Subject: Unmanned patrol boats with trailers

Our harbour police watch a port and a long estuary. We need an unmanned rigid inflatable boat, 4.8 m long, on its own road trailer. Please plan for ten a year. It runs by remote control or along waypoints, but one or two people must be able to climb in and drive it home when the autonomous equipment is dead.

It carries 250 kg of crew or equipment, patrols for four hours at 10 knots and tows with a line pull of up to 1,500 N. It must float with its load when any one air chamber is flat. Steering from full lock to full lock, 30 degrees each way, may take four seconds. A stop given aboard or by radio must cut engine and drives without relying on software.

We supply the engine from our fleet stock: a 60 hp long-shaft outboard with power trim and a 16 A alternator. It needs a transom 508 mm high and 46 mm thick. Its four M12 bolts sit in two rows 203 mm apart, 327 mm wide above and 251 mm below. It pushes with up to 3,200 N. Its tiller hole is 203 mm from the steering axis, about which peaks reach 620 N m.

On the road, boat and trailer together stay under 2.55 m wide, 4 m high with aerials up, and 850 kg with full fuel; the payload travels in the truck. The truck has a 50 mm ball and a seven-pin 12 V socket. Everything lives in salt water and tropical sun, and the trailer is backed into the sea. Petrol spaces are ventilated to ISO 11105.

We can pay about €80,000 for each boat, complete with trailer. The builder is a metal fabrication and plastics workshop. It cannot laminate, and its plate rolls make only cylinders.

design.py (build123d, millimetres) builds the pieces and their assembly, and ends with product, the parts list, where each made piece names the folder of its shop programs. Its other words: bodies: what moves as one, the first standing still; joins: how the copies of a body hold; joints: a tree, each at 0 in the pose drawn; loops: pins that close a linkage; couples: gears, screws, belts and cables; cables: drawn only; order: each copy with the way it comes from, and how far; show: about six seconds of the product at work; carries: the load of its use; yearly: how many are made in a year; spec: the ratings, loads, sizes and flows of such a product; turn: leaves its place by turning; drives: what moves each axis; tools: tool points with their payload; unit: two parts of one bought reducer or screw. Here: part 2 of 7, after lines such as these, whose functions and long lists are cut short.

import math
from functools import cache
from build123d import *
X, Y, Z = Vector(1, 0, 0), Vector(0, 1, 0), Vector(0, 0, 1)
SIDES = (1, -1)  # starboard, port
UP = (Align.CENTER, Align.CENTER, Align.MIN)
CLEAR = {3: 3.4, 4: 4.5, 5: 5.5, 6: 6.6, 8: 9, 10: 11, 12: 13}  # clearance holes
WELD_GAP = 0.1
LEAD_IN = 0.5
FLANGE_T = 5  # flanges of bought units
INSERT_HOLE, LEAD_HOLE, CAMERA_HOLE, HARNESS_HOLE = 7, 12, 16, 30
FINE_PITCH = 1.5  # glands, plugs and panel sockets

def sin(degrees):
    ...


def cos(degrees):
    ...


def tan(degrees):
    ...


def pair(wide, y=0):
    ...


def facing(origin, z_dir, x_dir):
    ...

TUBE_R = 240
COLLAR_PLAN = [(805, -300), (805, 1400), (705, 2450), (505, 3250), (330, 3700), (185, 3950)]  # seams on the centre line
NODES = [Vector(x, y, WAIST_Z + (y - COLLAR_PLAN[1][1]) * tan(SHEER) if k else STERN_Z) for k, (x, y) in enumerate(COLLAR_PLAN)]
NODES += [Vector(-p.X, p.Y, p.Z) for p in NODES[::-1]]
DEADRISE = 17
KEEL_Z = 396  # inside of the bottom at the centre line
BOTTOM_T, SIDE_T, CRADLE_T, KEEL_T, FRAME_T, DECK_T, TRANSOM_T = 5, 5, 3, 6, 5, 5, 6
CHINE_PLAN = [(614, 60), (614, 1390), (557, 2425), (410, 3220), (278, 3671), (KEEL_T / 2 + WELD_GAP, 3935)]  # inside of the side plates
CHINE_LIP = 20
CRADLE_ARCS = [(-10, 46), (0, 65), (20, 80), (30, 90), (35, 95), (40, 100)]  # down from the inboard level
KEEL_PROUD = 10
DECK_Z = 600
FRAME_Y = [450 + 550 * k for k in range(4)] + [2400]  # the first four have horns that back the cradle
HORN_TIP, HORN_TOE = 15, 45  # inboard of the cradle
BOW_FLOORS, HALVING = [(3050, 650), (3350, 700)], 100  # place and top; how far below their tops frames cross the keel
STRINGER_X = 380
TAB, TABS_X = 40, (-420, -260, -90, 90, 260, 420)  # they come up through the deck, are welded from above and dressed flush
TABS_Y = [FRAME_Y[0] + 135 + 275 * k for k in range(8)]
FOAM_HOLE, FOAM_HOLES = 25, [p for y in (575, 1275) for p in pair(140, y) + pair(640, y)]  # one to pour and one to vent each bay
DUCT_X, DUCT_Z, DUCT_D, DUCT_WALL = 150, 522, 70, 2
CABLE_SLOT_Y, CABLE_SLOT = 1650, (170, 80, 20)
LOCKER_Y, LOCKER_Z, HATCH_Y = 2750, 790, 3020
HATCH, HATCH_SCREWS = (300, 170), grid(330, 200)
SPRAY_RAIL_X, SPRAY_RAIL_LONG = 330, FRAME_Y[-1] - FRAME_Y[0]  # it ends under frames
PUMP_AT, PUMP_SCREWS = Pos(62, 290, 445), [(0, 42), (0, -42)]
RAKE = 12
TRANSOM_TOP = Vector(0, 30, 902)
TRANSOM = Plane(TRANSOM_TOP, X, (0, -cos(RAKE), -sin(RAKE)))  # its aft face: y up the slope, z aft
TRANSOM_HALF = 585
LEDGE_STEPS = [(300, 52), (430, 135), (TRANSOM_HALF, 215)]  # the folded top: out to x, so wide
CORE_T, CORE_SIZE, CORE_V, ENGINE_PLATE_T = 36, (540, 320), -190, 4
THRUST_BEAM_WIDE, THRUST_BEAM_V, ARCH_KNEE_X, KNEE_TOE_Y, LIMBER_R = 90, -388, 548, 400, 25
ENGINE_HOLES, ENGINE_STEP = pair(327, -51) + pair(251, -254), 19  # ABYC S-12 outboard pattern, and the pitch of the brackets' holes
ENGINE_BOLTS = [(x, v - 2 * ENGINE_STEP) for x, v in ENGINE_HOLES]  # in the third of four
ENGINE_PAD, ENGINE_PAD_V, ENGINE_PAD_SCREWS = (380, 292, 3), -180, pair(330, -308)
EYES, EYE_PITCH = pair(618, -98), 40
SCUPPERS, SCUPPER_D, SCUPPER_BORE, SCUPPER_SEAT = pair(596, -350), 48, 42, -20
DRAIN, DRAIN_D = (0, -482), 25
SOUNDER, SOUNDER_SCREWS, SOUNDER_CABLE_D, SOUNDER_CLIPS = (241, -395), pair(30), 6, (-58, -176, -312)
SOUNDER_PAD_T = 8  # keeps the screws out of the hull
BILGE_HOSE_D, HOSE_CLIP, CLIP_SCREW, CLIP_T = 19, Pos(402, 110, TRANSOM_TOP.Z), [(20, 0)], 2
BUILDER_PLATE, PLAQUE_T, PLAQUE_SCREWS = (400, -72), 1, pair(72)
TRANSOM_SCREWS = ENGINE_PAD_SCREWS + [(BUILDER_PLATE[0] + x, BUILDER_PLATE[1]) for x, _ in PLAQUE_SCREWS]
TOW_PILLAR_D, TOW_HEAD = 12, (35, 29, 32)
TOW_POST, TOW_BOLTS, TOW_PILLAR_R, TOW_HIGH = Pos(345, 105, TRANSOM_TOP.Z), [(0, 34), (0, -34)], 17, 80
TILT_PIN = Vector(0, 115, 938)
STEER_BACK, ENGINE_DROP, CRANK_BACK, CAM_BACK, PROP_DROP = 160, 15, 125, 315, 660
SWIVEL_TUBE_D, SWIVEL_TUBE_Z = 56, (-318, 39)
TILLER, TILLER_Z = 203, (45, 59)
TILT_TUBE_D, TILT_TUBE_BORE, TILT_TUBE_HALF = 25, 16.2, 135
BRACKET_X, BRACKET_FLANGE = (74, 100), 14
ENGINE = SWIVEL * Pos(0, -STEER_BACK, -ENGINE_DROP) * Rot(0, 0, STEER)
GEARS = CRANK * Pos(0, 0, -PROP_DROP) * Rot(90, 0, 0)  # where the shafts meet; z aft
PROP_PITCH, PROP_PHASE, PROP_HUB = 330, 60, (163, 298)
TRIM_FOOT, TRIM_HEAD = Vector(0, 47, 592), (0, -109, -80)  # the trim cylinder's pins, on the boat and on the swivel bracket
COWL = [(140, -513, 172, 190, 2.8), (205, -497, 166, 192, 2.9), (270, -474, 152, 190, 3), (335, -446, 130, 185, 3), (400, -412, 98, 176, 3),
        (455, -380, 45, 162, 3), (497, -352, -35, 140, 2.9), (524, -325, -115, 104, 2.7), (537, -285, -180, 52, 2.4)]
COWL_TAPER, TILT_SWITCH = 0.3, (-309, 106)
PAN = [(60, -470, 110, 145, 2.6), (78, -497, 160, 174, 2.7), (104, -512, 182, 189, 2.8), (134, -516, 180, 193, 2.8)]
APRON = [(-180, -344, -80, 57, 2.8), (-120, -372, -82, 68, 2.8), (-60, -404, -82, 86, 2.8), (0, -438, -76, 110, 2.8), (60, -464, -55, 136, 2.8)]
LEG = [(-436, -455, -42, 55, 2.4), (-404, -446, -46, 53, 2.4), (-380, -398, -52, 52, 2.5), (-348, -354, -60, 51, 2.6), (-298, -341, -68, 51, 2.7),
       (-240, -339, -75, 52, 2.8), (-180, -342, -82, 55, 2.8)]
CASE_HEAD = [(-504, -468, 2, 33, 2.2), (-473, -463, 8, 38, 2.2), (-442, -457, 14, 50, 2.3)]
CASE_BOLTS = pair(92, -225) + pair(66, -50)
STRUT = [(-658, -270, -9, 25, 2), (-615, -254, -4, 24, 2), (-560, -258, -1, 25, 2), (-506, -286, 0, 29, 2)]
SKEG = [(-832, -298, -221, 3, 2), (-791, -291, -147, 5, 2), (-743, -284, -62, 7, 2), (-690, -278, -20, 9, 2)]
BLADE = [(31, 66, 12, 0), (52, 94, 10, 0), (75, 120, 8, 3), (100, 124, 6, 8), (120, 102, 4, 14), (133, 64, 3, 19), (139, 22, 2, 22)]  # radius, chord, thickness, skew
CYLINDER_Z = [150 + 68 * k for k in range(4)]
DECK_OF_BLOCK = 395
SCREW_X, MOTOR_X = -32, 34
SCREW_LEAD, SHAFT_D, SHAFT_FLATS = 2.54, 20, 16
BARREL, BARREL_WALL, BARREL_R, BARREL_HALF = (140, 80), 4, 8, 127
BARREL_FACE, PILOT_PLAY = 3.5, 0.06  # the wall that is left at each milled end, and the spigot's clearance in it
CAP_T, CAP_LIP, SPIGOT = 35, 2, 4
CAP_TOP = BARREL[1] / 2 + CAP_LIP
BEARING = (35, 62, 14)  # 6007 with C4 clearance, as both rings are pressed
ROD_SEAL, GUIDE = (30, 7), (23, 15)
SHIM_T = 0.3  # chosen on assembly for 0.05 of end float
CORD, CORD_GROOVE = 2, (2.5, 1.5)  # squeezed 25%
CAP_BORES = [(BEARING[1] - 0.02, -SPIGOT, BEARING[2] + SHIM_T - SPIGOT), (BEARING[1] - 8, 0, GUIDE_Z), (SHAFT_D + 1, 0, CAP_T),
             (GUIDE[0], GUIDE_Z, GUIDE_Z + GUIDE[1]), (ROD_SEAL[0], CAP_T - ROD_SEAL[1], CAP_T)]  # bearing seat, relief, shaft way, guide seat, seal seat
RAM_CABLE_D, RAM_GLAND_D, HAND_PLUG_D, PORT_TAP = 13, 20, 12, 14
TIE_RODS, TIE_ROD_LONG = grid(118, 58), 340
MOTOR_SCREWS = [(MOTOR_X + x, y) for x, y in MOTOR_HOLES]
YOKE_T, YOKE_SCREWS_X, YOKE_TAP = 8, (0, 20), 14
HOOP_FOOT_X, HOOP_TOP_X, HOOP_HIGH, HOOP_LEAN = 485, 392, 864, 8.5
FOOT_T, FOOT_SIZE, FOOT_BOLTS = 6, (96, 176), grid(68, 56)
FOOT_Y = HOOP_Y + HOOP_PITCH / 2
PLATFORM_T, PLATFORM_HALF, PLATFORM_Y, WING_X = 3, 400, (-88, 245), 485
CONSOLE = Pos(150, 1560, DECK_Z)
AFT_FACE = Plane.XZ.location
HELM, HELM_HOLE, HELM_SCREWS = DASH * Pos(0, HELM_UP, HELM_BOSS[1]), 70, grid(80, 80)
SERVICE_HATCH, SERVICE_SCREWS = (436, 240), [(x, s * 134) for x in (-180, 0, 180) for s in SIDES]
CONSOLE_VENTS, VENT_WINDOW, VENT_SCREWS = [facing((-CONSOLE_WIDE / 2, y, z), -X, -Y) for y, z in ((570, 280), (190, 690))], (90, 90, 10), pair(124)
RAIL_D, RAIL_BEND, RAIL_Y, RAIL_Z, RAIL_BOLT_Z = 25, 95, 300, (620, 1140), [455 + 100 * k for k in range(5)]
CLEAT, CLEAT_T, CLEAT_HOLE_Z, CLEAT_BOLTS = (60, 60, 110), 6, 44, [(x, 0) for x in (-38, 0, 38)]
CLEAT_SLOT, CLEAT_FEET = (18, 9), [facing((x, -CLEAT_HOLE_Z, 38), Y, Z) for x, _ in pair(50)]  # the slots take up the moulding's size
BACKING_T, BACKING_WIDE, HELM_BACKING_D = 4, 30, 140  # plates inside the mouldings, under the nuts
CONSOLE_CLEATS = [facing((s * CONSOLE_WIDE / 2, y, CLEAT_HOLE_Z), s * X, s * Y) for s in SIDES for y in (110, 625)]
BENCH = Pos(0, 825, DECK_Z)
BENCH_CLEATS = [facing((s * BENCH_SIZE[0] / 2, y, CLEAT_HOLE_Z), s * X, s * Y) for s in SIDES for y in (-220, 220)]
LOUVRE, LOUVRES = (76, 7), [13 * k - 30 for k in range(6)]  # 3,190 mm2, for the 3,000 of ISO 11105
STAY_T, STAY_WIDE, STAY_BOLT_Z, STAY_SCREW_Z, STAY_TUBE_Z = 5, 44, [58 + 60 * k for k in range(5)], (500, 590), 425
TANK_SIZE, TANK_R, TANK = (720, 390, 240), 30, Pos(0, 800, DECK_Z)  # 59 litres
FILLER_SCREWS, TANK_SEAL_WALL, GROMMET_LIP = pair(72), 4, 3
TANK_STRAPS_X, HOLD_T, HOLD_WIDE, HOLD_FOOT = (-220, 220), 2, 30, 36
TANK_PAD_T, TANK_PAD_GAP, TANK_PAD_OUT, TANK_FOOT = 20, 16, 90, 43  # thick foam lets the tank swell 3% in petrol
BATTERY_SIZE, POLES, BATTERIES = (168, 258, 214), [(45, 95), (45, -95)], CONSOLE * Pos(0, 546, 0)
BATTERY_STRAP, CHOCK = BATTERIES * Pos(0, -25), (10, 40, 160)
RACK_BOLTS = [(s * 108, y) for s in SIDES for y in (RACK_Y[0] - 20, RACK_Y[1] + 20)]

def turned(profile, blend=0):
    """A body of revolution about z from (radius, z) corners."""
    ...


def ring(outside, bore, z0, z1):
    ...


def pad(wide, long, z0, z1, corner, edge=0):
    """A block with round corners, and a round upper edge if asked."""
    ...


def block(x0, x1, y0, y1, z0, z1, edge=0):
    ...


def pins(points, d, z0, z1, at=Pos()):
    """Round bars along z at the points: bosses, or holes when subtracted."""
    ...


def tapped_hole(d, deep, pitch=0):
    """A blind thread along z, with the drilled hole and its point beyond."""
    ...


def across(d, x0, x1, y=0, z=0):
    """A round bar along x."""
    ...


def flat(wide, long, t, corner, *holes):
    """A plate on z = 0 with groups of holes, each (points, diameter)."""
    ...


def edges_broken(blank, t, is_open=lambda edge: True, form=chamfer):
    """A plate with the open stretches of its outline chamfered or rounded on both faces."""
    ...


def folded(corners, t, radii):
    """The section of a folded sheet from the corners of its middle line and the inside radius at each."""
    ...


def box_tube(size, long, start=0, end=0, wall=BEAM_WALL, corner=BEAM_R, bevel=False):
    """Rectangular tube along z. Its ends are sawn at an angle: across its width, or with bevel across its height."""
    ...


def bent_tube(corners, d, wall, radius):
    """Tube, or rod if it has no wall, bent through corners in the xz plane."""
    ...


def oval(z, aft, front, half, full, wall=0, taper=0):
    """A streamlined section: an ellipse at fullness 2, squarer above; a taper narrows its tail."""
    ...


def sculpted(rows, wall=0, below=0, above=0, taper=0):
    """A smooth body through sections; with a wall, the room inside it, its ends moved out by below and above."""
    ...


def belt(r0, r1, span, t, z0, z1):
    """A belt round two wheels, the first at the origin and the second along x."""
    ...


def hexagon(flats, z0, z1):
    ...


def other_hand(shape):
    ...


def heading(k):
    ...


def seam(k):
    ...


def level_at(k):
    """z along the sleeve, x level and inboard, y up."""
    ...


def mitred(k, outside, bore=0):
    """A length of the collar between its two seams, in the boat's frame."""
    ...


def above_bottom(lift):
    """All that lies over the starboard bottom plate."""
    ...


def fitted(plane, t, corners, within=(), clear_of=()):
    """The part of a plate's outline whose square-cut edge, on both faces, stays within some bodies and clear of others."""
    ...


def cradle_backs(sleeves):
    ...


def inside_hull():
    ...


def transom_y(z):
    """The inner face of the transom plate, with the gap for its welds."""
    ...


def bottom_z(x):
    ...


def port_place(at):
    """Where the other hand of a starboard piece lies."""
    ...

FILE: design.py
def side_plane(k):
    """On the inside of a side plate: x forward along it, y up, z outboard."""
    a, b = Vector(CHINE_PLAN[k]), Vector(CHINE_PLAN[k + 1])
    return Plane(a, b - a, (b - a).cross(Z))


def side_at(k, side):
    return side_plane(k).location if side > 0 else port_place(side_plane(k).location) * Pos(0, 0, SIDE_T) * Rot(0, 180, 0)


def side_plate(k):
    long = math.dist(CHINE_PLAN[k], CHINE_PLAN[k + 1]) + (WELD_GAP if k + 2 == len(CHINE_PLAN) else -WELD_GAP)  # the last one stands on the stem
    aft = [transom_y(z) - CHINE_PLAN[0][1] if k == 0 else 0 for z in (KEEL_Z, NODES[k].Z)]
    corners = [(aft[0], KEEL_Z), (long, KEEL_Z), (long, NODES[k + 1].Z), (aft[1], NODES[k].Z)]
    with BuildPart() as plate:
        extrude(fitted(side_plane(k), SIDE_T, corners, [above_bottom(WELD_GAP)], cradle_backs([k, k + 1, max(k - 1, 0)])), SIDE_T, dir=Z)
    return plate.part


def make_aft_side():
    return side_plate(0)


def make_waist_side():
    return side_plate(1)


def make_shoulder_side():
    return side_plate(2)


def make_fore_side():
    return side_plate(3)


def make_cheek_side():
    return side_plate(4)


@cache
def cradle(k):
    """The rolled flange that the collar is glued into."""
    first, last = CRADLE_ARCS[k]
    home = level_at(k).inverse()
    arc = Edge.make_three_point_arc(*[(TUBE_R * cos(a), -TUBE_R * sin(a), -TUBE_R) for a in (first, (first + last) / 2, last)])
    line = Edge.make_line(arc @ 1, arc @ 1 + Z * ((NODES[k + 1] - NODES[k]).length + 2 * TUBE_R))
    skin = Face.revolve(line, last - first, Axis.Z)
    backs = [WELD_GAP / 2 + CRADLE_T * sin(heading(n).get_angle(heading(n - 1)) / 2) * cos(CRADLE_ARCS[min(n, 5)][0]) for n in (k, k + 1)]
    start = seam(k).offset(backs[0]) if k else Plane(TRANSOM.offset(-TRANSOM_T - 0.45).origin, z_dir=-TRANSOM.z_dir)
    skin = skin.split(Plane(home * start.location)).split(Plane(home * seam(k + 1).offset(-backs[1]).location), Keep.BOTTOM)
    outward = math.copysign(1, skin.normal_at().dot(Vector(skin.center().X, skin.center().Y)))
    with BuildPart() as flange:
        add(Solid.thicken(skin, outward * CRADLE_T))
    return edges_broken(flange.part, CRADLE_T, lambda edge: abs((edge % 0.5).Z) > 0.9)  # its ends stay square for the butt welds


def make_starboard_aft_cradle():
    return cradle(0)


def make_port_aft_cradle():
    return other_hand(cradle(0))


def make_starboard_waist_cradle():
    return cradle(1)


def make_port_waist_cradle():
    return other_hand(cradle(1))


def make_starboard_shoulder_cradle():
    return cradle(2)


def make_port_shoulder_cradle():
    return other_hand(cradle(2))


def make_starboard_fore_cradle():
    return cradle(3)


def make_port_fore_cradle():
    return other_hand(cradle(3))


def make_starboard_cheek_cradle():
    return cradle(4)


def make_port_cheek_cradle():
    return other_hand(cradle(4))


def make_bow_cradle():
    return cradle(5)


def lengthwise(x, t):
    """An upright plate centred at x: its own x forward, y up."""
    return Plane.YZ.offset(x - t / 2)


def athwart(y, t):
    return Plane.XZ.offset(-y - t / 2)


UNDER_DECK = DECK_Z - DECK_T - 0.1
SLOT, KEEL_SLOT = FRAME_T + 0.3, KEEL_T + 0.3


def deck_tabs(places):
    with BuildSketch() as tabs:
        with Locations(*[(place, DECK_Z - DECK_T) for place in places]):
            Rectangle(TAB, 2 * DECK_T)
    return tabs.sketch


def keel_blank():
    stem = CHINE_PLAN[-1][1] + CHINE_LIP
    well = KEEL_Z + 70
    corners = [(transom_y(300), 300), (stem + 10, 300), (stem + 10, 870), (stem - 70, 870), (stem - 70, LOCKER_Z - 12), (3400, 640), (LOCKER_Y + 100, UNDER_DECK),
               (FRAME_Y[0] - 30, UNDER_DECK), (FRAME_Y[0] - 100, well), (transom_y(well), well)]
    with BuildPart() as keel:
        with BuildSketch():
            add(fitted(Plane.YZ, 0, corners, [above_bottom(-KEEL_PROUD * cos(DEADRISE))]))
            add(deck_tabs(TABS_Y))
            with Locations(*[(y, UNDER_DECK) for y in (*FRAME_Y, LOCKER_Y)], *BOW_FLOORS):
                Rectangle(SLOT, 2 * HALVING, mode=Mode.SUBTRACT)
            with Locations((transom_y(KEEL_Z + 35), KEEL_Z + 35)):
                SlotOverall(70, 36, mode=Mode.SUBTRACT)  # clears the drain
            with Locations((CABLE_SLOT_Y, DUCT_Z)):
                SlotOverall(130, 70, mode=Mode.SUBTRACT)
            with Locations((stem - 12, 830)):
                Circle(8, mode=Mode.SUBTRACT)  # bow eye
        extrude(amount=KEEL_T, dir=Z)
    return keel.part


def make_keel():  # its sole, forefoot and stem stand proud of the plating
    return edges_broken(keel_blank(), KEEL_T, lambda edge: any(end.Y < KEEL_Z or end.X > CHINE_PLAN[-1][1] for end in edge.vertices()))


def cradle_side(y):
    """The sleeve beside a frame, and x and z where its cradle comes furthest inboard."""
    k = sum(node.Y < y for node in NODES[1:len(COLLAR_PLAN)])
    centre = NODES[k] + heading(k) * ((y - NODES[k].Y) / heading(k).Y)
    return k, centre.X - TUBE_R - CRADLE_T, centre.Z


def frame(y, horns=True):
    k, x, z = cradle_side(y)
    half = [(900, 300), *([(900, z - 5), (x - HORN_TIP, z - 5), (x - HORN_TOE, UNDER_DECK)] if horns else [(900, UNDER_DECK)])]
    with BuildPart() as plate:
        with BuildSketch():
            add(fitted(athwart(y, FRAME_T), FRAME_T, half + [(-a, b) for a, b in half[::-1]], inside_hull(), cradle_backs([k, 10 - k])))
            add(deck_tabs(TABS_X))
            with Locations((0, UNDER_DECK - 2 * HALVING)):
                Rectangle(KEEL_SLOT, 2 * HALVING, mode=Mode.SUBTRACT)
            with Locations(*pair(2 * STRINGER_X, UNDER_DECK)):
                Rectangle(SLOT, 80, mode=Mode.SUBTRACT)
            with Locations(*pair(2 * DUCT_X, DUCT_Z)):
                Circle(DUCT_D / 2 + WELD_GAP, mode=Mode.SUBTRACT)
            with Locations((0, KEEL_Z)):
                Circle(LIMBER_R, mode=Mode.SUBTRACT)
            with Locations(*pair(2 * (STRINGER_X + 40), bottom_z(STRINGER_X + 40))):
                Circle(LIMBER_R / 2, mode=Mode.SUBTRACT)
        extrude(amount=FRAME_T, dir=Z)
    return plate.part


def make_well_frame():
    return frame(FRAME_Y[0])


def make_bench_frame():
    return frame(FRAME_Y[1])


def make_console_frame():
    return frame(FRAME_Y[2])


def make_battery_frame():
    return frame(FRAME_Y[3])


def make_shoulder_frame():
    return frame(FRAME_Y[4], horns=False)


def bow_floor(y, top):
    outline = fitted(athwart(y, FRAME_T), FRAME_T, [(-900, 300), (900, 300), (900, top), (-900, top)], inside_hull())
    with BuildPart() as plate:
        with BuildSketch():
            add(outline)
            with Locations((0, top - 2 * HALVING)):
                Rectangle(KEEL_SLOT, 2 * HALVING, mode=Mode.SUBTRACT)
            with Locations((0, outline.bounding_box().min.Y)):
                Circle(LIMBER_R, mode=Mode.SUBTRACT)
        extrude(amount=FRAME_T, dir=Z)
    return plate.part


def make_locker_floor():
    return bow_floor(*BOW_FLOORS[0])


def make_forefoot_floor():
    return bow_floor(*BOW_FLOORS[1])


def make_stringer():
    low, end = bottom_z(STRINGER_X + FRAME_T / 2), LOCKER_Y - FRAME_T / 2 - WELD_GAP
    corners = [(transom_y(300), 300), (end, 300), (end, UNDER_DECK), (transom_y(UNDER_DECK), UNDER_DECK)]
    with BuildPart() as stringer:
        with BuildSketch():
            add(fitted(lengthwise(STRINGER_X, FRAME_T), FRAME_T, corners, [above_bottom(WELD_GAP)]))
            add(deck_tabs(TABS_Y))
            with Locations(*[(y, UNDER_DECK - 90) for y in FRAME_Y]):
                Rectangle(SLOT, 100, mode=Mode.SUBTRACT)
            with Locations((PUMP_AT.position.Y, low)):
                Circle(LIMBER_R / 2, mode=Mode.SUBTRACT)
        extrude(amount=FRAME_T, dir=Z)
    return stringer.part


def make_transom_knee():
    low, top = UNDER_DECK + 0.1, TRANSOM_TOP.Z - TRANSOM_T - WELD_GAP
    with BuildPart() as knee:
        with BuildSketch():
            Polygon((transom_y(low), low), (KNEE_TOE_Y, low), (KNEE_TOE_Y, low + 25), (155, top), (transom_y(top) + 20, top), (transom_y(top - 20), top - 20), align=None)
            with Locations((200, 690)):
                Circle(40, mode=Mode.SUBTRACT)
        extrude(amount=FRAME_T)
    return knee.part


def make_arch_knee():
    low, top, front = bottom_z(ARCH_KNEE_X + FRAME_T / 2), TRANSOM_TOP.Z - TRANSOM_T - WELD_GAP, TRANSOM_TOP.Y + LEDGE_STEPS[-1][1] - 10
    with BuildPart() as knee:
        with BuildSketch():
            Polygon((transom_y(low + 20), low + 20), (transom_y(low) + 20, low), (KNEE_TOE_Y, low), (KNEE_TOE_Y, low + 25), (front, top),
                    (transom_y(top) + 20, top), (transom_y(top - 20), top - 20), align=None)
        extrude(amount=FRAME_T)
    return knee.part


def make_thrust_beam():  # takes the push of the clamp brackets' feet to the stringers
    with BuildPart() as beam:
        with BuildSketch() as outline:
            Rectangle(2 * (STRINGER_X - WELD_GAP) - FRAME_T, THRUST_BEAM_WIDE, align=(Align.CENTER, Align.MIN))
            chamfer(outline.vertices().group_by(Axis.Y)[0], 15)
        extrude(amount=TRANSOM_T)
    return beam.part


def make_sounder_pad():
    with BuildPart() as plate:
        add(Pos(0, -15) * pad(60, 62, 0, SOUNDER_PAD_T, 8))
        add(pins(SOUNDER_SCREWS, 5, 0, SOUNDER_PAD_T), mode=Mode.SUBTRACT)
    return plate.part


def ledge_holes():
    """In the folded top of the transom, in the boat's plan."""
    feet = [(s * HOOP_FOOT_X + x, FOOT_Y + y) for s in SIDES for x, y in FOOT_BOLTS]
    post = [(TOW_POST.position.X + x, TOW_POST.position.Y + y) for x, y in TOW_BOLTS]
    return [(feet, CLEAR[8]), (post, CLEAR[6]), (pair(2 * HOOP_FOOT_X, FOOT_Y), HARNESS_HOLE)]


def transom_blank():
    tip, fold = CHINE_PLAN[0][0] + CHINE_LIP, -24
    keel, chine = [(bottom_z(x) - BOTTOM_T - 1.2 - TRANSOM_TOP.Z) / cos(RAKE) for x in (0, tip)]
    half = [(tip, chine), (tip, -130), (TRANSOM_HALF, -130), (TRANSOM_HALF, fold)]
    home = TRANSOM.location.inverse()
    start, level = TRANSOM.from_local_coords((0, fold, -TRANSOM_T / 2)), TRANSOM_TOP.Z - TRANSOM_T / 2
    middle = [(start.Y, start.Z), (start.Y - (level - start.Z) * tan(RAKE), level), (TRANSOM_TOP.Y + LEDGE_STEPS[-1][1], level)]
    eyes = [(x, v + s * EYE_PITCH / 2) for x, v in EYES for s in SIDES]
    with BuildPart() as transom:
        extrude(home * Plane.YZ.location * folded(middle, TRANSOM_T, 1.5 * TRANSOM_T), TRANSOM_HALF, both=True)
        for x, wide in LEDGE_STEPS[:-1]:
            add(home * Pos(0, TRANSOM_TOP.Y + wide + 200) * pad(2 * x, 400, level - 10, level + 10, 15), mode=Mode.SUBTRACT)
        for points, d in ledge_holes():
            add(pins(points, d, level - 10, level + 10, home), mode=Mode.SUBTRACT)
        outline = fitted(TRANSOM, -TRANSOM_T, [(0, keel), *half, *[(-x, v) for x, v in half[::-1]]], clear_of=[mitred(k, TUBE_R + 0.2) for k in (0, 10)])
        extrude(outline, TRANSOM_T, dir=-Z)
        for points, d in ((ENGINE_BOLTS, CLEAR[12]), (eyes, CLEAR[8]), (SCUPPERS, SCUPPER_D + 0.5), ([DRAIN], DRAIN_D + 0.5), (TRANSOM_SCREWS, 4)):
            add(pins(points, d, -TRANSOM_T, 0), mode=Mode.SUBTRACT)
        add(pins(CLIP_SCREW, 5, -TRANSOM_T, 0, home * HOSE_CLIP), mode=Mode.SUBTRACT)
    return transom.part


def make_transom():
    return edges_broken(transom_blank(), TRANSOM_T)


CORE_BOLTS = [(x, v - CORE_V) for x, v in ENGINE_BOLTS]


def make_transom_core():
    return flat(*CORE_SIZE, CORE_T, 20, (CORE_BOLTS, CLEAR[12]))


def make_engine_plate():
    return flat(*CORE_SIZE, ENGINE_PLATE_T, 20, (CORE_BOLTS, CLEAR[12]))


def make_engine_pad():
    return flat(*ENGINE_PAD, 6, *[([(x, v - ENGINE_PAD_V) for x, v in points], CLEAR[d]) for points, d in ((ENGINE_BOLTS, 12), (ENGINE_PAD_SCREWS, 4))])


def hold_down_bolts(span, foot=HOLD_FOOT):
    return pair(span + 2 * foot - 24)


TANK_STRAPS = [TANK * Pos(x, 0) * Rot(0, 0, 90) for x in TANK_STRAPS_X]
DECK_BOLTS = {"tank": [at * Pos(p) for at in TANK_STRAPS for p in hold_down_bolts(TANK_SIZE[1], TANK_FOOT)],
              "batteries": [BATTERY_STRAP * Pos(p) for p in hold_down_bolts(2 * BATTERY_SIZE[0])],
              "rack": [CONSOLE * Pos(p) for p in RACK_BOLTS],
              "console feet": [CONSOLE * at * foot for at in CONSOLE_CLEATS for foot in CLEAT_FEET],
              "bench feet": [BENCH * at * foot for at in BENCH_CLEATS for foot in CLEAT_FEET]}
CLINCH_HOLE = 8.75


def make_deck():
    aft, front = FRAME_Y[0] - 18, LOCKER_Y - FRAME_T / 2 - 0.1
    with BuildPart() as deck:
        with BuildSketch():
            add(fitted(Plane.XY.offset(DECK_Z - DECK_T), 0, [(-900, aft), (900, aft), (900, front), (-900, front)], inside_hull()))
            with Locations(*[(at.position.X, at.position.Y) for places in DECK_BOLTS.values() for at in places]):
                Circle(CLINCH_HOLE / 2, mode=Mode.SUBTRACT)
            with Locations((CONSOLE.position.X, CABLE_SLOT_Y)):
                RectangleRounded(*CABLE_SLOT, mode=Mode.SUBTRACT)
            with Locations(*FOAM_HOLES):
                Circle(FOAM_HOLE / 2, mode=Mode.SUBTRACT)
            for xs, ys, size in ((TABS_X, FRAME_Y, (TAB + 1, FRAME_T + 1)), ((STRINGER_X, -STRINGER_X), TABS_Y, (FRAME_T + 1, TAB + 1)), ((0,), TABS_Y, (KEEL_T + 1, TAB + 1))):
                with Locations(*[(x, y) for x in xs for y in ys]):
                    Rectangle(*size, mode=Mode.SUBTRACT)
            with Locations(*[p for y in FRAME_Y[:-1] for p in pair(2 * (cradle_side(y)[1] - HORN_TOE + 100), y)]):
                Rectangle(201, FRAME_T + 1, mode=Mode.SUBTRACT)  # round the horns
        extrude(amount=DECK_T, dir=Z)
    return deck.part


def make_locker_bulkhead():
    top = LOCKER_Z - FRAME_T - 0.1
    with BuildPart() as bulkhead:
        with BuildSketch():
            add(fitted(athwart(LOCKER_Y, FRAME_T), FRAME_T, [(-900, 300), (900, 300), (900, top), (-900, top)], inside_hull(), cradle_backs([2, 8])))
            with Locations((0, UNDER_DECK - 200)):
                Rectangle(KEEL_SLOT, 200, mode=Mode.SUBTRACT)
            with Locations((0, KEEL_Z)):
                Circle(LIMBER_R, mode=Mode.SUBTRACT)
        extrude(amount=FRAME_T, dir=Z)
    return bulkhead.part


def locker_top_blank():
    aft, front = LOCKER_Y - 10, CHINE_PLAN[-1][1] + CHINE_LIP - 70.2
    with BuildPart() as top:
        with BuildSketch():
            add(fitted(Plane.XY.offset(LOCKER_Z - FRAME_T), FRAME_T, [(-900, aft), (900, aft), (900, front), (-900, front)], inside_hull(), cradle_backs([2, 8])))
            with Locations((0, HATCH_Y)):
                RectangleRounded(*HATCH, 20, mode=Mode.SUBTRACT)
                with Locations(*HATCH_SCREWS):
                    Circle(CLINCH_HOLE / 2, mode=Mode.SUBTRACT)
        extrude(amount=FRAME_T, dir=Z)
    return top.part


def make_locker_top():  # its aft edge overhangs the bulkhead
    return edges_broken(locker_top_blank(), FRAME_T, lambda edge: edge.center().Y < LOCKER_Y)


DUCT_LONG = FRAME_Y[2] - FRAME_Y[0] + 24


def make_cable_duct():
    return ring(DUCT_D, DUCT_D - 2 * DUCT_WALL, 0, DUCT_LONG)


SPRAY_RAIL = (20, 10)


def make_spray_rail():
    with BuildPart() as rail:
        Box(*SPRAY_RAIL, SPRAY_RAIL_LONG, align=UP)
    return rail.part


def make_deck_cleat():
    """A folded angle: its back at z = 0, its middle bolt at the origin."""
    (foot, high, long), t = CLEAT, CLEAT_T
    with BuildPart() as cleat:
        extrude(Plane.YZ * folded([(high - CLEAT_HOLE_Z, t / 2), (t / 2 - CLEAT_HOLE_Z, t / 2), (t / 2 - CLEAT_HOLE_Z, foot)], t, 1.5 * t), long / 2, both=True)
        add(pins(CLEAT_BOLTS, CLEAR[8], 0, t), mode=Mode.SUBTRACT)
        with BuildSketch(*map(Plane, CLEAT_FEET)):
            SlotOverall(*CLEAT_SLOT)
        extrude(amount=t, mode=Mode.SUBTRACT)
    return cleat.part


def backing(places):
    """A strip along x for a row of M8 bolts."""
    middle = (places[0] + places[-1]) / 2
    return flat(places[-1] - places[0] + BACKING_WIDE, BACKING_WIDE, BACKING_T, 8, ([(x - middle, 0) for x in places], CLEAR[8]))


def make_cleat_backing():
    return backing([x for x, _ in CLEAT_BOLTS])


def make_rail_backing():
    return backing(RAIL_BOLT_Z)


def make_stay_backing():
    return backing(STAY_BOLT_Z)


def make_helm_backing():
    with BuildPart() as plate:
        add(ring(HELM_BACKING_D, HELM_HOLE, 0, BACKING_T))
        add(pins(HELM_SCREWS, CLEAR[6], 0, BACKING_T), mode=Mode.SUBTRACT)
    return plate.part


def make_deck_chock():
    with BuildPart() as chock:
        Box(*CHOCK)
    return chock.part


def make_pump_pad():
    reach = (PUMP_AT.position.Z - FRAME_T - KEEL_Z) / tan(DEADRISE) - 0.5
    with BuildPart() as shelf:
        add(block(KEEL_T / 2 + 0.1 - PUMP_AT.position.X, reach - PUMP_AT.position.X, -55, 55, -FRAME_T, 0))
        add(pins(PUMP_SCREWS, 5, -FRAME_T, 0), mode=Mode.SUBTRACT)
    return shelf.part


def make_buoyancy_foam():
    inner, outer = KEEL_T / 2, STRINGER_X - FRAME_T / 2
    with BuildPart() as foam:
        with BuildSketch(Plane.XZ):
            Polygon((inner, bottom_z(inner)), (outer, bottom_z(outer)), (outer, UNDER_DECK - 15), (inner, UNDER_DECK - 15), align=None)
            with Locations((DUCT_X, DUCT_Z)):
                Circle(DUCT_D / 2, mode=Mode.SUBTRACT)
            with Locations((0, KEEL_Z)):
                Circle(LIMBER_R, mode=Mode.SUBTRACT)  # way for bilge water, left by a hose that is drawn out
        extrude(amount=(FRAME_Y[1] - FRAME_Y[0] - FRAME_T) / 2, both=True)
    return foam.part


def make_deck_plug():  # bedded in sealant
    r = FOAM_HOLE / 2 - 0.05
    return turned([(0, -DECK_T - 2), (r - 1, -DECK_T - 2), (r, -DECK_T), (r, 0), (r + 3, 0), (r + 2, 1.5), (0, 1.5)])


def make_bilge_pump():
    with BuildPart() as pump:
        add(flat(60, 100, 4, 20, (PUMP_SCREWS, CLEAR[5])))
        add(turned([(0, 4), (33, 4), (33, 40), (28, 46), (28, 100), (20, 108), (0, 108)]))
        add(across(19, 0, 60, 0, 30))
    return pump.part


def hatch(size, rims, screws):
    with BuildPart() as lid:
        add(flat(size[0] + 2 * rims[0], size[1] + 2 * rims[1], FLANGE_T, 24, (screws, CLEAR[6])))
        add(pad(size[0] - 2, size[1] - 2, -12, 12, 20, 4))
        add(Pos(0, size[1] / 2 - 35) * pad(70, 22, FLANGE_T, 13, 8), mode=Mode.SUBTRACT)  # finger pull
    return lid.part


def make_hatch():
    return hatch(HATCH, (30, 30), HATCH_SCREWS)


def make_service_hatch():
    return hatch(SERVICE_HATCH, (15, 27), SERVICE_SCREWS)


def make_louvre_vent():
    with BuildPart() as vent:
        add([flat(140, 116, FLANGE_T, 12, (VENT_SCREWS, CLEAR[6])), pad(106, 106, 0, 12, 8, 3)])
        add([Pos(0, y) * Rot(35, 0, 0) * pad(*LOUVRE, -5, 25, 1) for y in LOUVRES], mode=Mode.SUBTRACT)
    return vent.part


def make_stern_eye():
    with BuildPart() as eye:
        add(bent_tube([(-EYE_PITCH / 2, -20), (-EYE_PITCH / 2, 36), (EYE_PITCH / 2, 36), (EYE_PITCH / 2, -20)], 8, 0, 18))
        add(pad(EYE_PITCH + 24, 20, 0, 3, 9))
    return eye.part


def make_hose_clip():
    eye = facing((0, 0, BILGE_HOSE_D / 2 + CLIP_T), Y, X)
    with BuildPart() as clip:
        add([eye * ring(BILGE_HOSE_D + 2 * CLIP_T, 0, -6, 6), block(0, CLIP_SCREW[0][0] + 7, -6, 6, 0, CLIP_T)])
        add([eye * ring(BILGE_HOSE_D, 0, -6, 6), *pins(CLIP_SCREW, CLEAR[5], 0, CLIP_T)], mode=Mode.SUBTRACT)
    return clip.part


def edge_bush(hole, bore, long):
    """Lines a hole above z = 0, bedded in sealant."""
    r = hole / 2 - 0.05
    return turned([(bore / 2, -1.5), (r + 2, -1.5), (r + 2, 0), (r, 0), (r, long), (bore / 2, long)])


def grommet(hole, bore, grip):
    """Snaps into a wall that lies below z = 0."""
    r, lip = hole / 2, GROMMET_LIP
    return turned([(bore / 2, -grip - lip), (r - 0.5, -grip - lip), (r + 0.8, -grip), (r, -grip), (r, 0), (r + lip, 0), (r + lip, lip), (bore / 2, lip)])


def make_lead_bush():
    return edge_bush(LEAD_HOLE, 8, PLATFORM_T - 0.2)


def make_duct_bush():
    return edge_bush(DUCT_D - 2 * DUCT_WALL, DUCT_D - 4 * DUCT_WALL, 12)


def make_camera_grommet():
    return grommet(CAMERA_HOLE, CAMERA_HOLE - 6, PLATFORM_T)


def make_harness_grommet():
    return grommet(HARNESS_HOLE, HARNESS_HOLE - 5, FOOT_T + TRANSOM_T)


def make_slot_edging():
    wide, long, corner = CABLE_SLOT
    with BuildPart() as edging:
        add(pad(wide, long, -DECK_T - 3, 0, corner))
        add(pad(wide - 4, long - 4, -DECK_T - 3, 0, corner - 2), mode=Mode.SUBTRACT)
    return edging.part


def make_scupper():
    """It drains the well by itself under way; at rest the water outside presses its flap on the seat."""
    r, seat = SCUPPER_BORE / 2, SCUPPER_SEAT
    with BuildPart() as scupper:
        add(turned([(r - 4, seat - 4), (SCUPPER_D / 2, seat - 4), (SCUPPER_D / 2, 0), (36, 0), (34, 7), (r, 9), (r, seat), (r - 4, seat)]))
        add(ring(SCUPPER_D, 0, 6, 9) & block(-30, 30, 5, 30, 0, 10))  # hood
        add(pins([(0, 28)], 6, 6, 9.5))  # screw head
    return scupper.part


def make_scupper_flap():
    r = SCUPPER_BORE / 2
    with BuildPart() as flap:
        add(ring(SCUPPER_BORE - 3, 0, SCUPPER_SEAT, SCUPPER_SEAT + 1.5))
        add(ring(SCUPPER_BORE, 0, SCUPPER_SEAT, SCUPPER_SEAT + 4) & block(-8, 8, r - 4, r, -50, 0))  # it bends at this root
    return flap.part


def make_cable_clip():
    eye = facing((0, 0, SOUNDER_CABLE_D / 2 + 1), Y, X)
    with BuildPart() as clip:
        add([eye * ring(SOUNDER_CABLE_D + 2, 0, -5, 5), block(-17, 0, -5, 5, 0, 2), *pins([(-11, 0)], 8, 2, 4.5)])
        add(eye * ring(SOUNDER_CABLE_D, 0, -5, 5), mode=Mode.SUBTRACT)
    return clip.part


def make_drain_plug():
    with BuildPart() as plug:
        add(turned([(0, -18), (DRAIN_D / 2, -18), (DRAIN_D / 2, 0), (24, 0), (22, 5), (14, 6), (14, 10), (0, 10)]))
        add(block(-12, 12, -2, 2, 9, 20, 1))
    return plug.part


def make_echo_sounder():
    with BuildPart() as sounder:
        add(block(-27, 27, -45, 14, 0, 6, 2))
        add([block(x - 4, x + 4, -75, -14, 3, 42, 3) for x in (-20, 20)])
        add(block(-17, 17, -88, -52, 8, 105, 12))
        add(pins(SOUNDER_SCREWS, CLEAR[5], 0, 6), mode=Mode.SUBTRACT)
    return sounder.part


def make_builder_plate():
    return flat(86, 22, PLAQUE_T, 2, (PLAQUE_SCREWS, CLEAR[4]))


TOW_PILLARS = [(TOW_PILLAR_R * cos(a), TOW_PILLAR_R * sin(a)) for a in (0, 120, 240)]


def make_tow_post_foot():
    return flat(60, 92, FOOT_T, 20, (TOW_BOLTS, CLEAR[6]))


def make_tow_post_pillar():
    return ring(TOW_PILLAR_D, 0, 0, TOW_HIGH)


def make_tow_post_disc():
    return ring(94, 0, 0, FOOT_T)


def make_tow_post_head():
    return ring(*TOW_HEAD[:2], 0, TOW_HEAD[2])


# ---- Outboard, bought complete. The engine's frame: origin on the steering axis just below the tilt pin
BRACKET_FOOT = TRANSOM.from_local_coords((0, -350, ENGINE_PAD[2])) - TILT_PIN
BRACKET_HEEL = [(-113, -300), (-99, BRACKET_FOOT.Z)]


@cache
def make_starboard_clamp_bracket():
    inner, outer = BRACKET_X
    home, hook = Pos(-TILT_PIN), TRANSOM.from_local_coords((0, 3, ENGINE_PAD[2])) - TILT_PIN
    (top_x, top_v), (low_x, low_v) = ENGINE_HOLES[::2]
    with BuildPart() as bracket:
        with BuildSketch(Plane.YZ.offset(inner)) as cheek:
            Polygon((0, -24), (0, 24), (-75, 20), (-130, -3), (-157, -55), (-150, -120), (-123, -180), *BRACKET_HEEL, (BRACKET_FOOT.Y, BRACKET_FOOT.Z), (hook.Y, hook.Z), align=None)
            fillet([v for v in cheek.vertices() if v.X < -105], 50)
            Circle(24)
            with Locations(*[(-105 + 9 * k, -215 - 17 * k) for k in range(5)]):
                Circle(5, mode=Mode.SUBTRACT)  # trim pin holes
        extrude(amount=outer - inner, dir=X)
        with BuildSketch(Plane(home * TRANSOM.offset(ENGINE_PAD[2]).location)) as flange:
            Polygon((inner + 2, -348), (150, -348), (150, -190), (186, -130), (186, -25), (inner + 2, -25), align=None)
            fillet([v for v in flange.vertices() if v.X > outer], 18)
            with Locations(*[(top_x, top_v - ENGINE_STEP * k) for k in range(4)]):
                Circle(CLEAR[12] / 2, mode=Mode.SUBTRACT)
            with Locations((low_x, low_v - 1.5 * ENGINE_STEP)):
                SlotCenterToCenter(3 * ENGINE_STEP, CLEAR[12], rotation=90, mode=Mode.SUBTRACT)
        extrude(amount=BRACKET_FLANGE - ENGINE_PAD[2])
        add([across(TILT_TUBE_D, 0, outer), home * across(16, 0, outer, TRIM_FOOT.Y, TRIM_FOOT.Z)], mode=Mode.SUBTRACT)
    return bracket.part


def make_port_clamp_bracket():
    return other_hand(make_starboard_clamp_bracket())


def make_tilt_tube():
    with BuildPart() as tube:
        add(ring(TILT_TUBE_D, 0, -TILT_TUBE_HALF, TILT_TUBE_HALF))
        add([hexagon(32, z, z + 14) for z in (BRACKET_X[1], -BRACKET_X[1] - 14)])  # 7/8-14 nuts
        Hole(TILT_TUBE_BORE / 2)
    return tube.part


def make_trim_foot_pin():
    return ring(16, 0, -BRACKET_X[1] - 3, BRACKET_X[1] + 3)


def make_trim_head_pin():
    return ring(16, 0, -BRACKET_X[0] + 1, BRACKET_X[0] - 1)


def make_anode():
    return block(-BRACKET_X[1], BRACKET_X[1], -20, 20, -22, 0, 5)


def make_anode_strap():
    with BuildPart() as strap:
        add([pad(24, 66, 0, 3, 11), Pos(0, 14) * hexagon(10, 3, 7)])
    return strap.part


def anode_strap_at(side):
    upper, lower = [Vector(side * sum(BRACKET_X) / 2, *p) for p in BRACKET_HEEL]
    return facing(TILT_PIN + lower, X.cross(upper - lower), X)

def make_tilt_lever():
    with BuildPart() as lever:
        add([block(62, 72, -148, -138, -50, 18, 3), block(62, 72, -148, -112, 20, 26, 2), block(63, 71, -147, -139, 10, 23)])
    return lever.part


def make_swivel_bracket():
    half = BRACKET_X[0] - 0.3
    with BuildPart() as swivel:
        with BuildSketch(Plane.YZ) as side:
            Polygon((0, 20), (-STEER_BACK, 20), (-STEER_BACK, -300), (-136, -300), (-124, -165), (-94, -74), (-90, -22), (0, -20), align=None)
            Circle(24)
        extrude(amount=half, both=True)
        with BuildSketch():
            Polygon((-half, 30), (-half, -128), (-26, -STEER_BACK), (26, -STEER_BACK), (half, -128), (half, 30), align=None)
        extrude(amount=320, both=True, mode=Mode.INTERSECT)
        add(block(-46, 46, -131, -30, -310, 2), mode=Mode.SUBTRACT)  # room for the trim cylinder
        add(Pos(0, -STEER_BACK, -ENGINE_DROP) * ring(SWIVEL_TUBE_D, 0, *SWIVEL_TUBE_Z))
        add(Pos(0, -STEER_BACK, -ENGINE_DROP) * ring(30.1, 0, *SWIVEL_TUBE_Z), mode=Mode.SUBTRACT)
        add([across(TILT_TUBE_D + 0.1, -80, 80), across(16, -80, 80, *TRIM_HEAD[1:])], mode=Mode.SUBTRACT)
    return swivel.part


def make_trim_cylinder():
    with BuildPart() as unit:
        add(across(38, -BRACKET_X[0] + 0.3, BRACKET_X[0] - 0.3))
        add(block(-70, 70, -22, 22, 10, 70, 6))  # pump and valves
        add(ring(50, 0, 20, 215))  # for a 44 mm piston
        add(Pos(47, 0) * turned([(0, 65), (20, 65), (20, 140), (0, 140)], 5))  # reservoir
        add([ring(20.1, 0, 24, 215), across(16.1, -80, 80)], mode=Mode.SUBTRACT)
    return unit.part


def make_trim_motor():
    return turned([(0, 70), (21, 70), (21, 160), (0, 160)], 3)


def make_trim_rod():
    with BuildPart() as rod:
        add(ring(20, 0, -234, 0))
        add(across(32, -18, 18))
        add(across(16.1, -20, 20), mode=Mode.SUBTRACT)
    return rod.part


def make_steering_bracket():
    """Pivot shaft, tiller and the yoke of the lower mounts."""
    low, top = SWIVEL_TUBE_Z
    with BuildPart() as bracket:
        with BuildSketch(Plane.XY.offset(TILLER_Z[0])):
            Polygon((-30, 0), (30, 0), (14, TILLER), (-14, TILLER), align=None)
            with Locations((0, TILLER)):
                Circle(14)
                Circle(5, mode=Mode.SUBTRACT)
        extrude(amount=TILLER_Z[1] - TILLER_Z[0])
        add([ring(76, 0, top + 0.3, PAN[0][0]), ring(30, 0, low - 2, top + 2)])
        add(turned([(0, low - 78), (36, low - 78), (36, low - 0.3), (0, low - 0.3)], 6))
        add(block(-62, 62, -84, -4, low - 74, low - 8, 14))
        add(sculpted(LEG), mode=Mode.SUBTRACT)
    return bracket.part


MOUNT_FLAT = 40  # the leg's flats under the covers of its rubber mounts


def make_mount_cover():
    with BuildPart() as cover:
        with BuildSketch():
            SlotOverall(172, 72)
        extrude(amount=30)
        fillet(cover.edges().group_by(Axis.Z)[-1], 16)
        add(ring(16, 9, 24, 30), mode=Mode.SUBTRACT)  # sunk bolt head
    return cover.part


MOUNT_COVERS = [facing((s * MOUNT_FLAT, -172, SWIVEL_TUBE_Z[0] - 41), s * X, Y) for s in SIDES]


def make_leg():
    with BuildPart() as leg:
        add(sculpted(LEG))
        extrude(oval(LEG[0][0] - 6, -395, 64, 82, 2.5), 7, dir=Z)  # splash plate
        add(Pos(0, -205) * pad(56, 226, -450, 0, 26), mode=Mode.SUBTRACT)  # exhaust, water and shaft passage
        for at in MOUNT_COVERS:
            with BuildSketch(Plane(at)):
                SlotOverall(173, 73)
            extrude(amount=30, mode=Mode.SUBTRACT)
    return leg.part


def make_apron():
    with BuildPart() as apron:
        add(sculpted(APRON, taper=COWL_TAPER))
        add(sculpted(APRON, 5, 1, 1, COWL_TAPER), mode=Mode.SUBTRACT)
        add(block(-42, 42, -500, -400, -8, 48, 14), mode=Mode.SUBTRACT)  # hand room at the cowl latch
        add(pins([(0, -150)], 26, 300, 460, AFT_FACE) + pins([(0, -75)], 12, 300, 460, AFT_FACE), mode=Mode.SUBTRACT)  # idle exhaust, screw
        add(block(-0.75, 0.75, -500, -300, APRON[0][0], -8) - sculpted(APRON, 1.5, 1, 1, COWL_TAPER), mode=Mode.SUBTRACT)  # seam of its halves
    return apron.part


def make_oil_sump():
    with BuildPart() as sump:
        loft([oval(APRON[0][0], -330, -89, 44, 2.8), oval(PAN[0][0], -385, -88, 95, 2.8)])
        add(Pos(0, -240) * pad(56, 130, -170, 70, 20), mode=Mode.SUBTRACT)
        add(pins([(0, -CRANK_BACK)], 24, -200, 70), mode=Mode.SUBTRACT)
    return sump.part


def make_bottom_cowl():
    with BuildPart() as pan:
        add(sculpted(PAN, taper=COWL_TAPER))
        add(block(20, 115, 110, 195, 84, 130, 12))  # rigging entry
        add(sculpted(PAN, 12, -6, 1, COWL_TAPER), mode=Mode.SUBTRACT)
        add(block(31, 104, 100, 220, 92, 122, 6), mode=Mode.SUBTRACT)
        add(pins([(0, -CRANK_BACK)], 24, 50, 80), mode=Mode.SUBTRACT)
        add([across(30, 150, 200, *TILT_SWITCH), block(140, 200, -305, -225, 58, 82)], mode=Mode.SUBTRACT)
        add([across(11, 90, 200, -430, 92), across(16, 150, 200, -90, 84)], mode=Mode.SUBTRACT)  # pilot water outlet, drain
        add([block(x - 1.5, x + 1.5, -530, -480, 84, 140) for x in (-36, 36)], mode=Mode.SUBTRACT)  # seams of the latch housing
    return pan.part


def make_tilt_button():
    return turned([(0, 162), (15, 162), (15, 186), (0, 186)], 3)


def make_flush_fitting():
    return block(140, 178, -305, -225, 52, 82, 9)


def make_cowl_latch():
    with BuildPart() as latch:
        add([block(-28, 28, -462, -425, 22, 46, 6), block(-10, 10, -445, -425, 40, PAN[0][0])])
    return latch.part


def make_cowl_seal():
    with BuildPart() as seal:
        extrude(oval(*PAN[-1], 2, COWL_TAPER), COWL[0][0] - PAN[-1][0], dir=Z)
        extrude(oval(*PAN[-1], 18, COWL_TAPER), COWL[0][0] - PAN[-1][0], dir=Z, mode=Mode.SUBTRACT)
    return seal.part


def make_top_cowl():
    with BuildPart() as cowl:
        add(sculpted(COWL, taper=COWL_TAPER))
        add(Pos(0, 0, -3) * sculpted(COWL, 4, taper=COWL_TAPER), mode=Mode.SUBTRACT)
        add(block(-62, 62, -400, -325, 482, 496, 5), mode=Mode.SUBTRACT)  # air inlet
    return cowl.part


def make_cylinder_block():
    with BuildPart() as engine:
        add(Pos(0, -140) * pad(160, 170, PAN[0][0] + 6, DECK_OF_BLOCK, 50))  # crankcase
        add(Pos(0, -250) * pad(116, 200, PAN[0][0] + 6, DECK_OF_BLOCK, 14))  # cylinders and head
        add(block(-48, 48, -380, -335, 105, DECK_OF_BLOCK - 12, 14))  # cam cover
        add(pins([(0, z) for z in CYLINDER_Z], 65, CRANK_BACK, 280, AFT_FACE), mode=Mode.SUBTRACT)
        add(pins([(0, -CRANK_BACK)], 110, 110, DECK_OF_BLOCK - 6) + pins([(0, -CRANK_BACK)], 40.1, 60, 400), mode=Mode.SUBTRACT)
        add(pins([(0, -CAM_BACK)], 26.1, 119.7, 400), mode=Mode.SUBTRACT)
    return engine.part


def make_crankshaft():
    """With its flywheel, timing pulley and the splined drive shaft."""
    top = DECK_OF_BLOCK + 0.3
    with BuildPart() as crank:
        add(turned([(0, 33 - PROP_DROP), (9, 33 - PROP_DROP), (9, 70), (20, 70), (20, top), (22, top), (22, top + 22), (104, top + 22), (104, top + 32),
                    (88, top + 34), (84, top + 56), (0, top + 56)]))
        add([ring(96, 0, z + s * 20 - 7, z + s * 20 + 7) for z in CYLINDER_Z for s in SIDES])  # webs
    return crank.part


def make_camshaft():
    top = DECK_OF_BLOCK + 0.3
    return turned([(0, 120), (13, 120), (13, top), (44, top), (44, top + 20), (0, top + 20)])


def make_cam_belt():
    return belt(44, 22, CAM_BACK - CRANK_BACK, 3, DECK_OF_BLOCK + 2, DECK_OF_BLOCK + 20)


def make_intake_manifold():
    with BuildPart() as intake:
        add(block(-125, -30, -40, 40, 115, 378, 22))
        for z in CYLINDER_Z:
            add(Pos(0, 0, z) * Rot(-90, 0, 0) * bent_tube([(-100, -20), (-118, -190), (-108, -300), (-58, -300)], 36, 0, 30))
    return intake.part


def make_starter_motor():
    with BuildPart() as starter:
        add(turned([(0, 230), (36, 230), (36, 370), (14, 385), (14, 426), (0, 426)], 3))
        add(block(-20, 20, -50, 0, 300, 360))
    return starter.part


def make_oil_filter():
    return turned([(0, 0), (34, 0), (34, 68), (0, 68)], 6)


def make_ignition_coil():
    return pad(56, 64, 0, 44, 8, 6)


def make_engine_controller():
    return pad(66, 150, 0, 38, 8, 5)


def make_gearcase():
    home = ENGINE.inverse() * GEARS
    with BuildPart() as case:
        with BuildSketch(Plane(home * Plane.XZ.location)):
            with BuildLine():
                Polyline((47, -20), (47, 160), (0, 160), (0, -122))
                ThreePointArc((0, -122), (34, -76), (47, -20))
            make_face()
        revolve(axis=Axis(home.position, Y))
        add(sculpted(STRUT))
        add(sculpted(SKEG))
        extrude(oval(CASE_HEAD[0][0] - 6, -518, -30, 78, 2.7), 7, dir=Z)  # anti-ventilation plate
        add(sculpted(CASE_HEAD))
        add(pins(CASE_BOLTS, 22, -462, CASE_HEAD[-1][0] - 0.5) + [Pos(p) * hexagon(14, -470, -462) for p in CASE_BOLTS])
        add([home * ring(74, 0, -30, 161), home * ring(56, 0, -48, 0)], mode=Mode.SUBTRACT)
        add(pins([(0, -CRANK_BACK)], 26, -PROP_DROP, -400) + pins([(0, -CRANK_BACK)], 39, -PROP_DROP, 45 - PROP_DROP), mode=Mode.SUBTRACT)
        add([Pos(0, -250) * pad(48, 130, -495, -400, 20), Pos(0, -205) * pad(22, 50, -PROP_DROP, -400, 10)], mode=Mode.SUBTRACT)  # exhaust
        for s in SIDES:
            add(Pos(s * 27, -76, -605) * Box(16, 22, 56, mode=Mode.PRIVATE), mode=Mode.SUBTRACT)  # water inlet
            add([Pos(s * 36, -365, z) * Box(24, 56, 5, mode=Mode.PRIVATE) for z in (-466, -478)], mode=Mode.SUBTRACT)  # vents
    return case.part


def make_trim_tab():
    with BuildPart() as tab:
        add(ring(68, 0, -5, 0))
        loft([oval(-42, -34, 2, 3, 2), oval(-4, -30, 30, 6, 2)])
    return tab.part


def make_water_pump():
    return ring(52, 18.1, CASE_HEAD[-1][0], CASE_HEAD[-1][0] + 40)


def make_drive_shaft_bearing():
    return ring(26, 18.1, 50 - PROP_DROP, 76 - PROP_DROP)


def make_pinion():
    return turned([(0, 22 - PROP_DROP), (11.7, 22 - PROP_DROP), (17.6, 33 - PROP_DROP), (0, 33 - PROP_DROP)])


def make_bevel_gear():
    return turned([(11.05, 12), (22, 12), (33, 18), (33, 28), (17.5, 28), (17.5, 46), (11.05, 46)])


def make_gear_bearing():
    return ring(56, 35.1, 28.2, 48)


def make_clutch_dog():
    return turned([(11, -12), (17, -12), (17, -4), (14, -4), (14, 4), (17, 4), (17, 9), (11, 9)])


def make_bearing_carrier():
    return turned([(28, 30), (37, 30), (37, 56), (20, 62), (20, 140), (37, 146), (37, 160), (16, 160), (16, 148), (11.05, 148), (11.05, 48), (28, 48)])


def make_propeller_seal():  # 22 x 32 x 12, with its rim and lip as moulded
    return ring(32.3, 21, 148, 160)


def make_propeller_shaft():
    with BuildPart() as shaft:
        add(ring(22, 0, -44, PROP_HUB[1] - 4))
        add([ring(44, 0, PROP_HUB[1] - 32, PROP_HUB[1] - 27), hexagon(27, PROP_HUB[1] - 27, PROP_HUB[1] - 12)])
    return shaft.part


def make_propeller():
    front, aft = PROP_HUB
    sections = []
    for radius, chord, thick, skew in BLADE:
        angle = math.degrees(math.atan2(PROP_PITCH, 2 * math.pi * radius))
        along = Y * cos(angle) + Z * sin(angle)
        sections.append(facing((radius, 0, front + 52 + radius * tan(10)), X, along.cross(X)) * oval(0, skew - chord / 2, skew + chord / 2, thick / 2, 2))
    with BuildPart() as propeller:
        add(turned([(0, front), (44, front), (42, front + 60), (38, aft - 16), (41, aft), (0, aft)]))
        for k in range(3):
            loft([Rot(0, 0, 120 * k) * section for section in sections])
        add([ring(22, 0, front, aft), ring(68, 0, aft - 32, aft)], mode=Mode.SUBTRACT)
    return propeller.part


# ---- Steering ram: a roller screw turns round a fixed shaft and carries the housing along
def barrel_line(inset):
    """The barrel's outline, so far inside it."""
    with BuildSketch() as line:
        RectangleRounded(*[size - 2 * inset for size in BARREL], BARREL_R - inset)
    return line.sketch


def cord_line(grow):
    return barrel_line(BARREL_FACE / 2 - grow)


def make_cap_seal():
    path = (Pos(0, 0, CORD_GROOVE[1] - CORD / 2) * cord_line(0)).wire()
    with BuildPart() as seal:
        with BuildSketch(Plane(path @ 0, z_dir=path % 0)):
            Circle(CORD / 2)
        sweep(path=path)
    return seal.part


def make_bearing_shim():
    return ring(BEARING[1] - 0.2, 50, 0, SHIM_T)


def end_cap(up, port):
    """Its spigot enters the barrel below z = 0; the yoke's screws enter from the side up; the threaded port is in line with the motor."""
    with BuildPart() as cap:
        extrude(barrel_line(-CAP_LIP), CAP_T)
        extrude(barrel_line(BARREL_FACE + PILOT_PLAY / 2), -SPIGOT)
        add([Pos(SCREW_X, 0) * ring(d, 0, z0, z1) for d, z0, z1 in CAP_BORES], mode=Mode.SUBTRACT)
        guide_mouth = cap.edges().filter_by(GeomType.CIRCLE).filter_by(lambda e: abs(e.radius - GUIDE[0] / 2) < 0.01).sort_by(Axis.Z)[:1]
        chamfer(cap.edges().group_by(Axis.Z)[0] + cap.edges().group_by(Axis.Z)[-1] + guide_mouth, LEAD_IN)
        with BuildSketch():
            add(cord_line(CORD_GROOVE[0] / 2))
            add(cord_line(-CORD_GROOVE[0] / 2), mode=Mode.SUBTRACT)
        extrude(amount=CORD_GROOVE[1], mode=Mode.SUBTRACT)
        add(pins(TIE_RODS, CLEAR[6], -SPIGOT, CAP_T), mode=Mode.SUBTRACT)
        add([Pos(MOTOR_X, 0) * ring(d, 0, z, CAP_T) for d, z in ((port, CAP_T - PORT_TAP), (port - FINE_PITCH, -SPIGOT))], mode=Mode.SUBTRACT)
        add([facing((x, up * CAP_TOP, CAP_T / 2), -up * Y, X) * tapped_hole(6, YOKE_TAP) for x in YOKE_SCREWS_X], mode=Mode.SUBTRACT)
    return cap.part


def make_ram_drive_cap():
    with BuildPart() as cap:
        add(end_cap(1, HAND_PLUG_D))
        add(pins(MOTOR_SCREWS, CLEAR[5], -SPIGOT, CAP_T), mode=Mode.SUBTRACT)
    return cap.part


def make_ram_cable_cap():
    return end_cap(-1, RAM_GLAND_D)


def make_ram_barrel():
    with BuildPart() as barrel:
        add(box_tube(BARREL, 2 * BARREL_HALF, wall=BARREL_WALL, corner=BARREL_R))
        for z in (0, 2 * BARREL_HALF):
            extrude(Pos(0, 0, z) * barrel_line(BARREL_FACE), SPIGOT + 1, both=True, mode=Mode.SUBTRACT)  # pilots the cap
    return barrel.part


def make_guide_bush():
    return ring(GUIDE[0] + 0.04, SHAFT_D + 0.05, 0, GUIDE[1])


def make_screw_plug():  # with it out, a hexagon key winds the motor against its brake
    with BuildPart() as plug:
        add([ring(HAND_PLUG_D, 0, -12, 0), ring(17, 0, 0, 4)])
        add(hexagon(6, -3, 4), mode=Mode.SUBTRACT)
    return plug.part
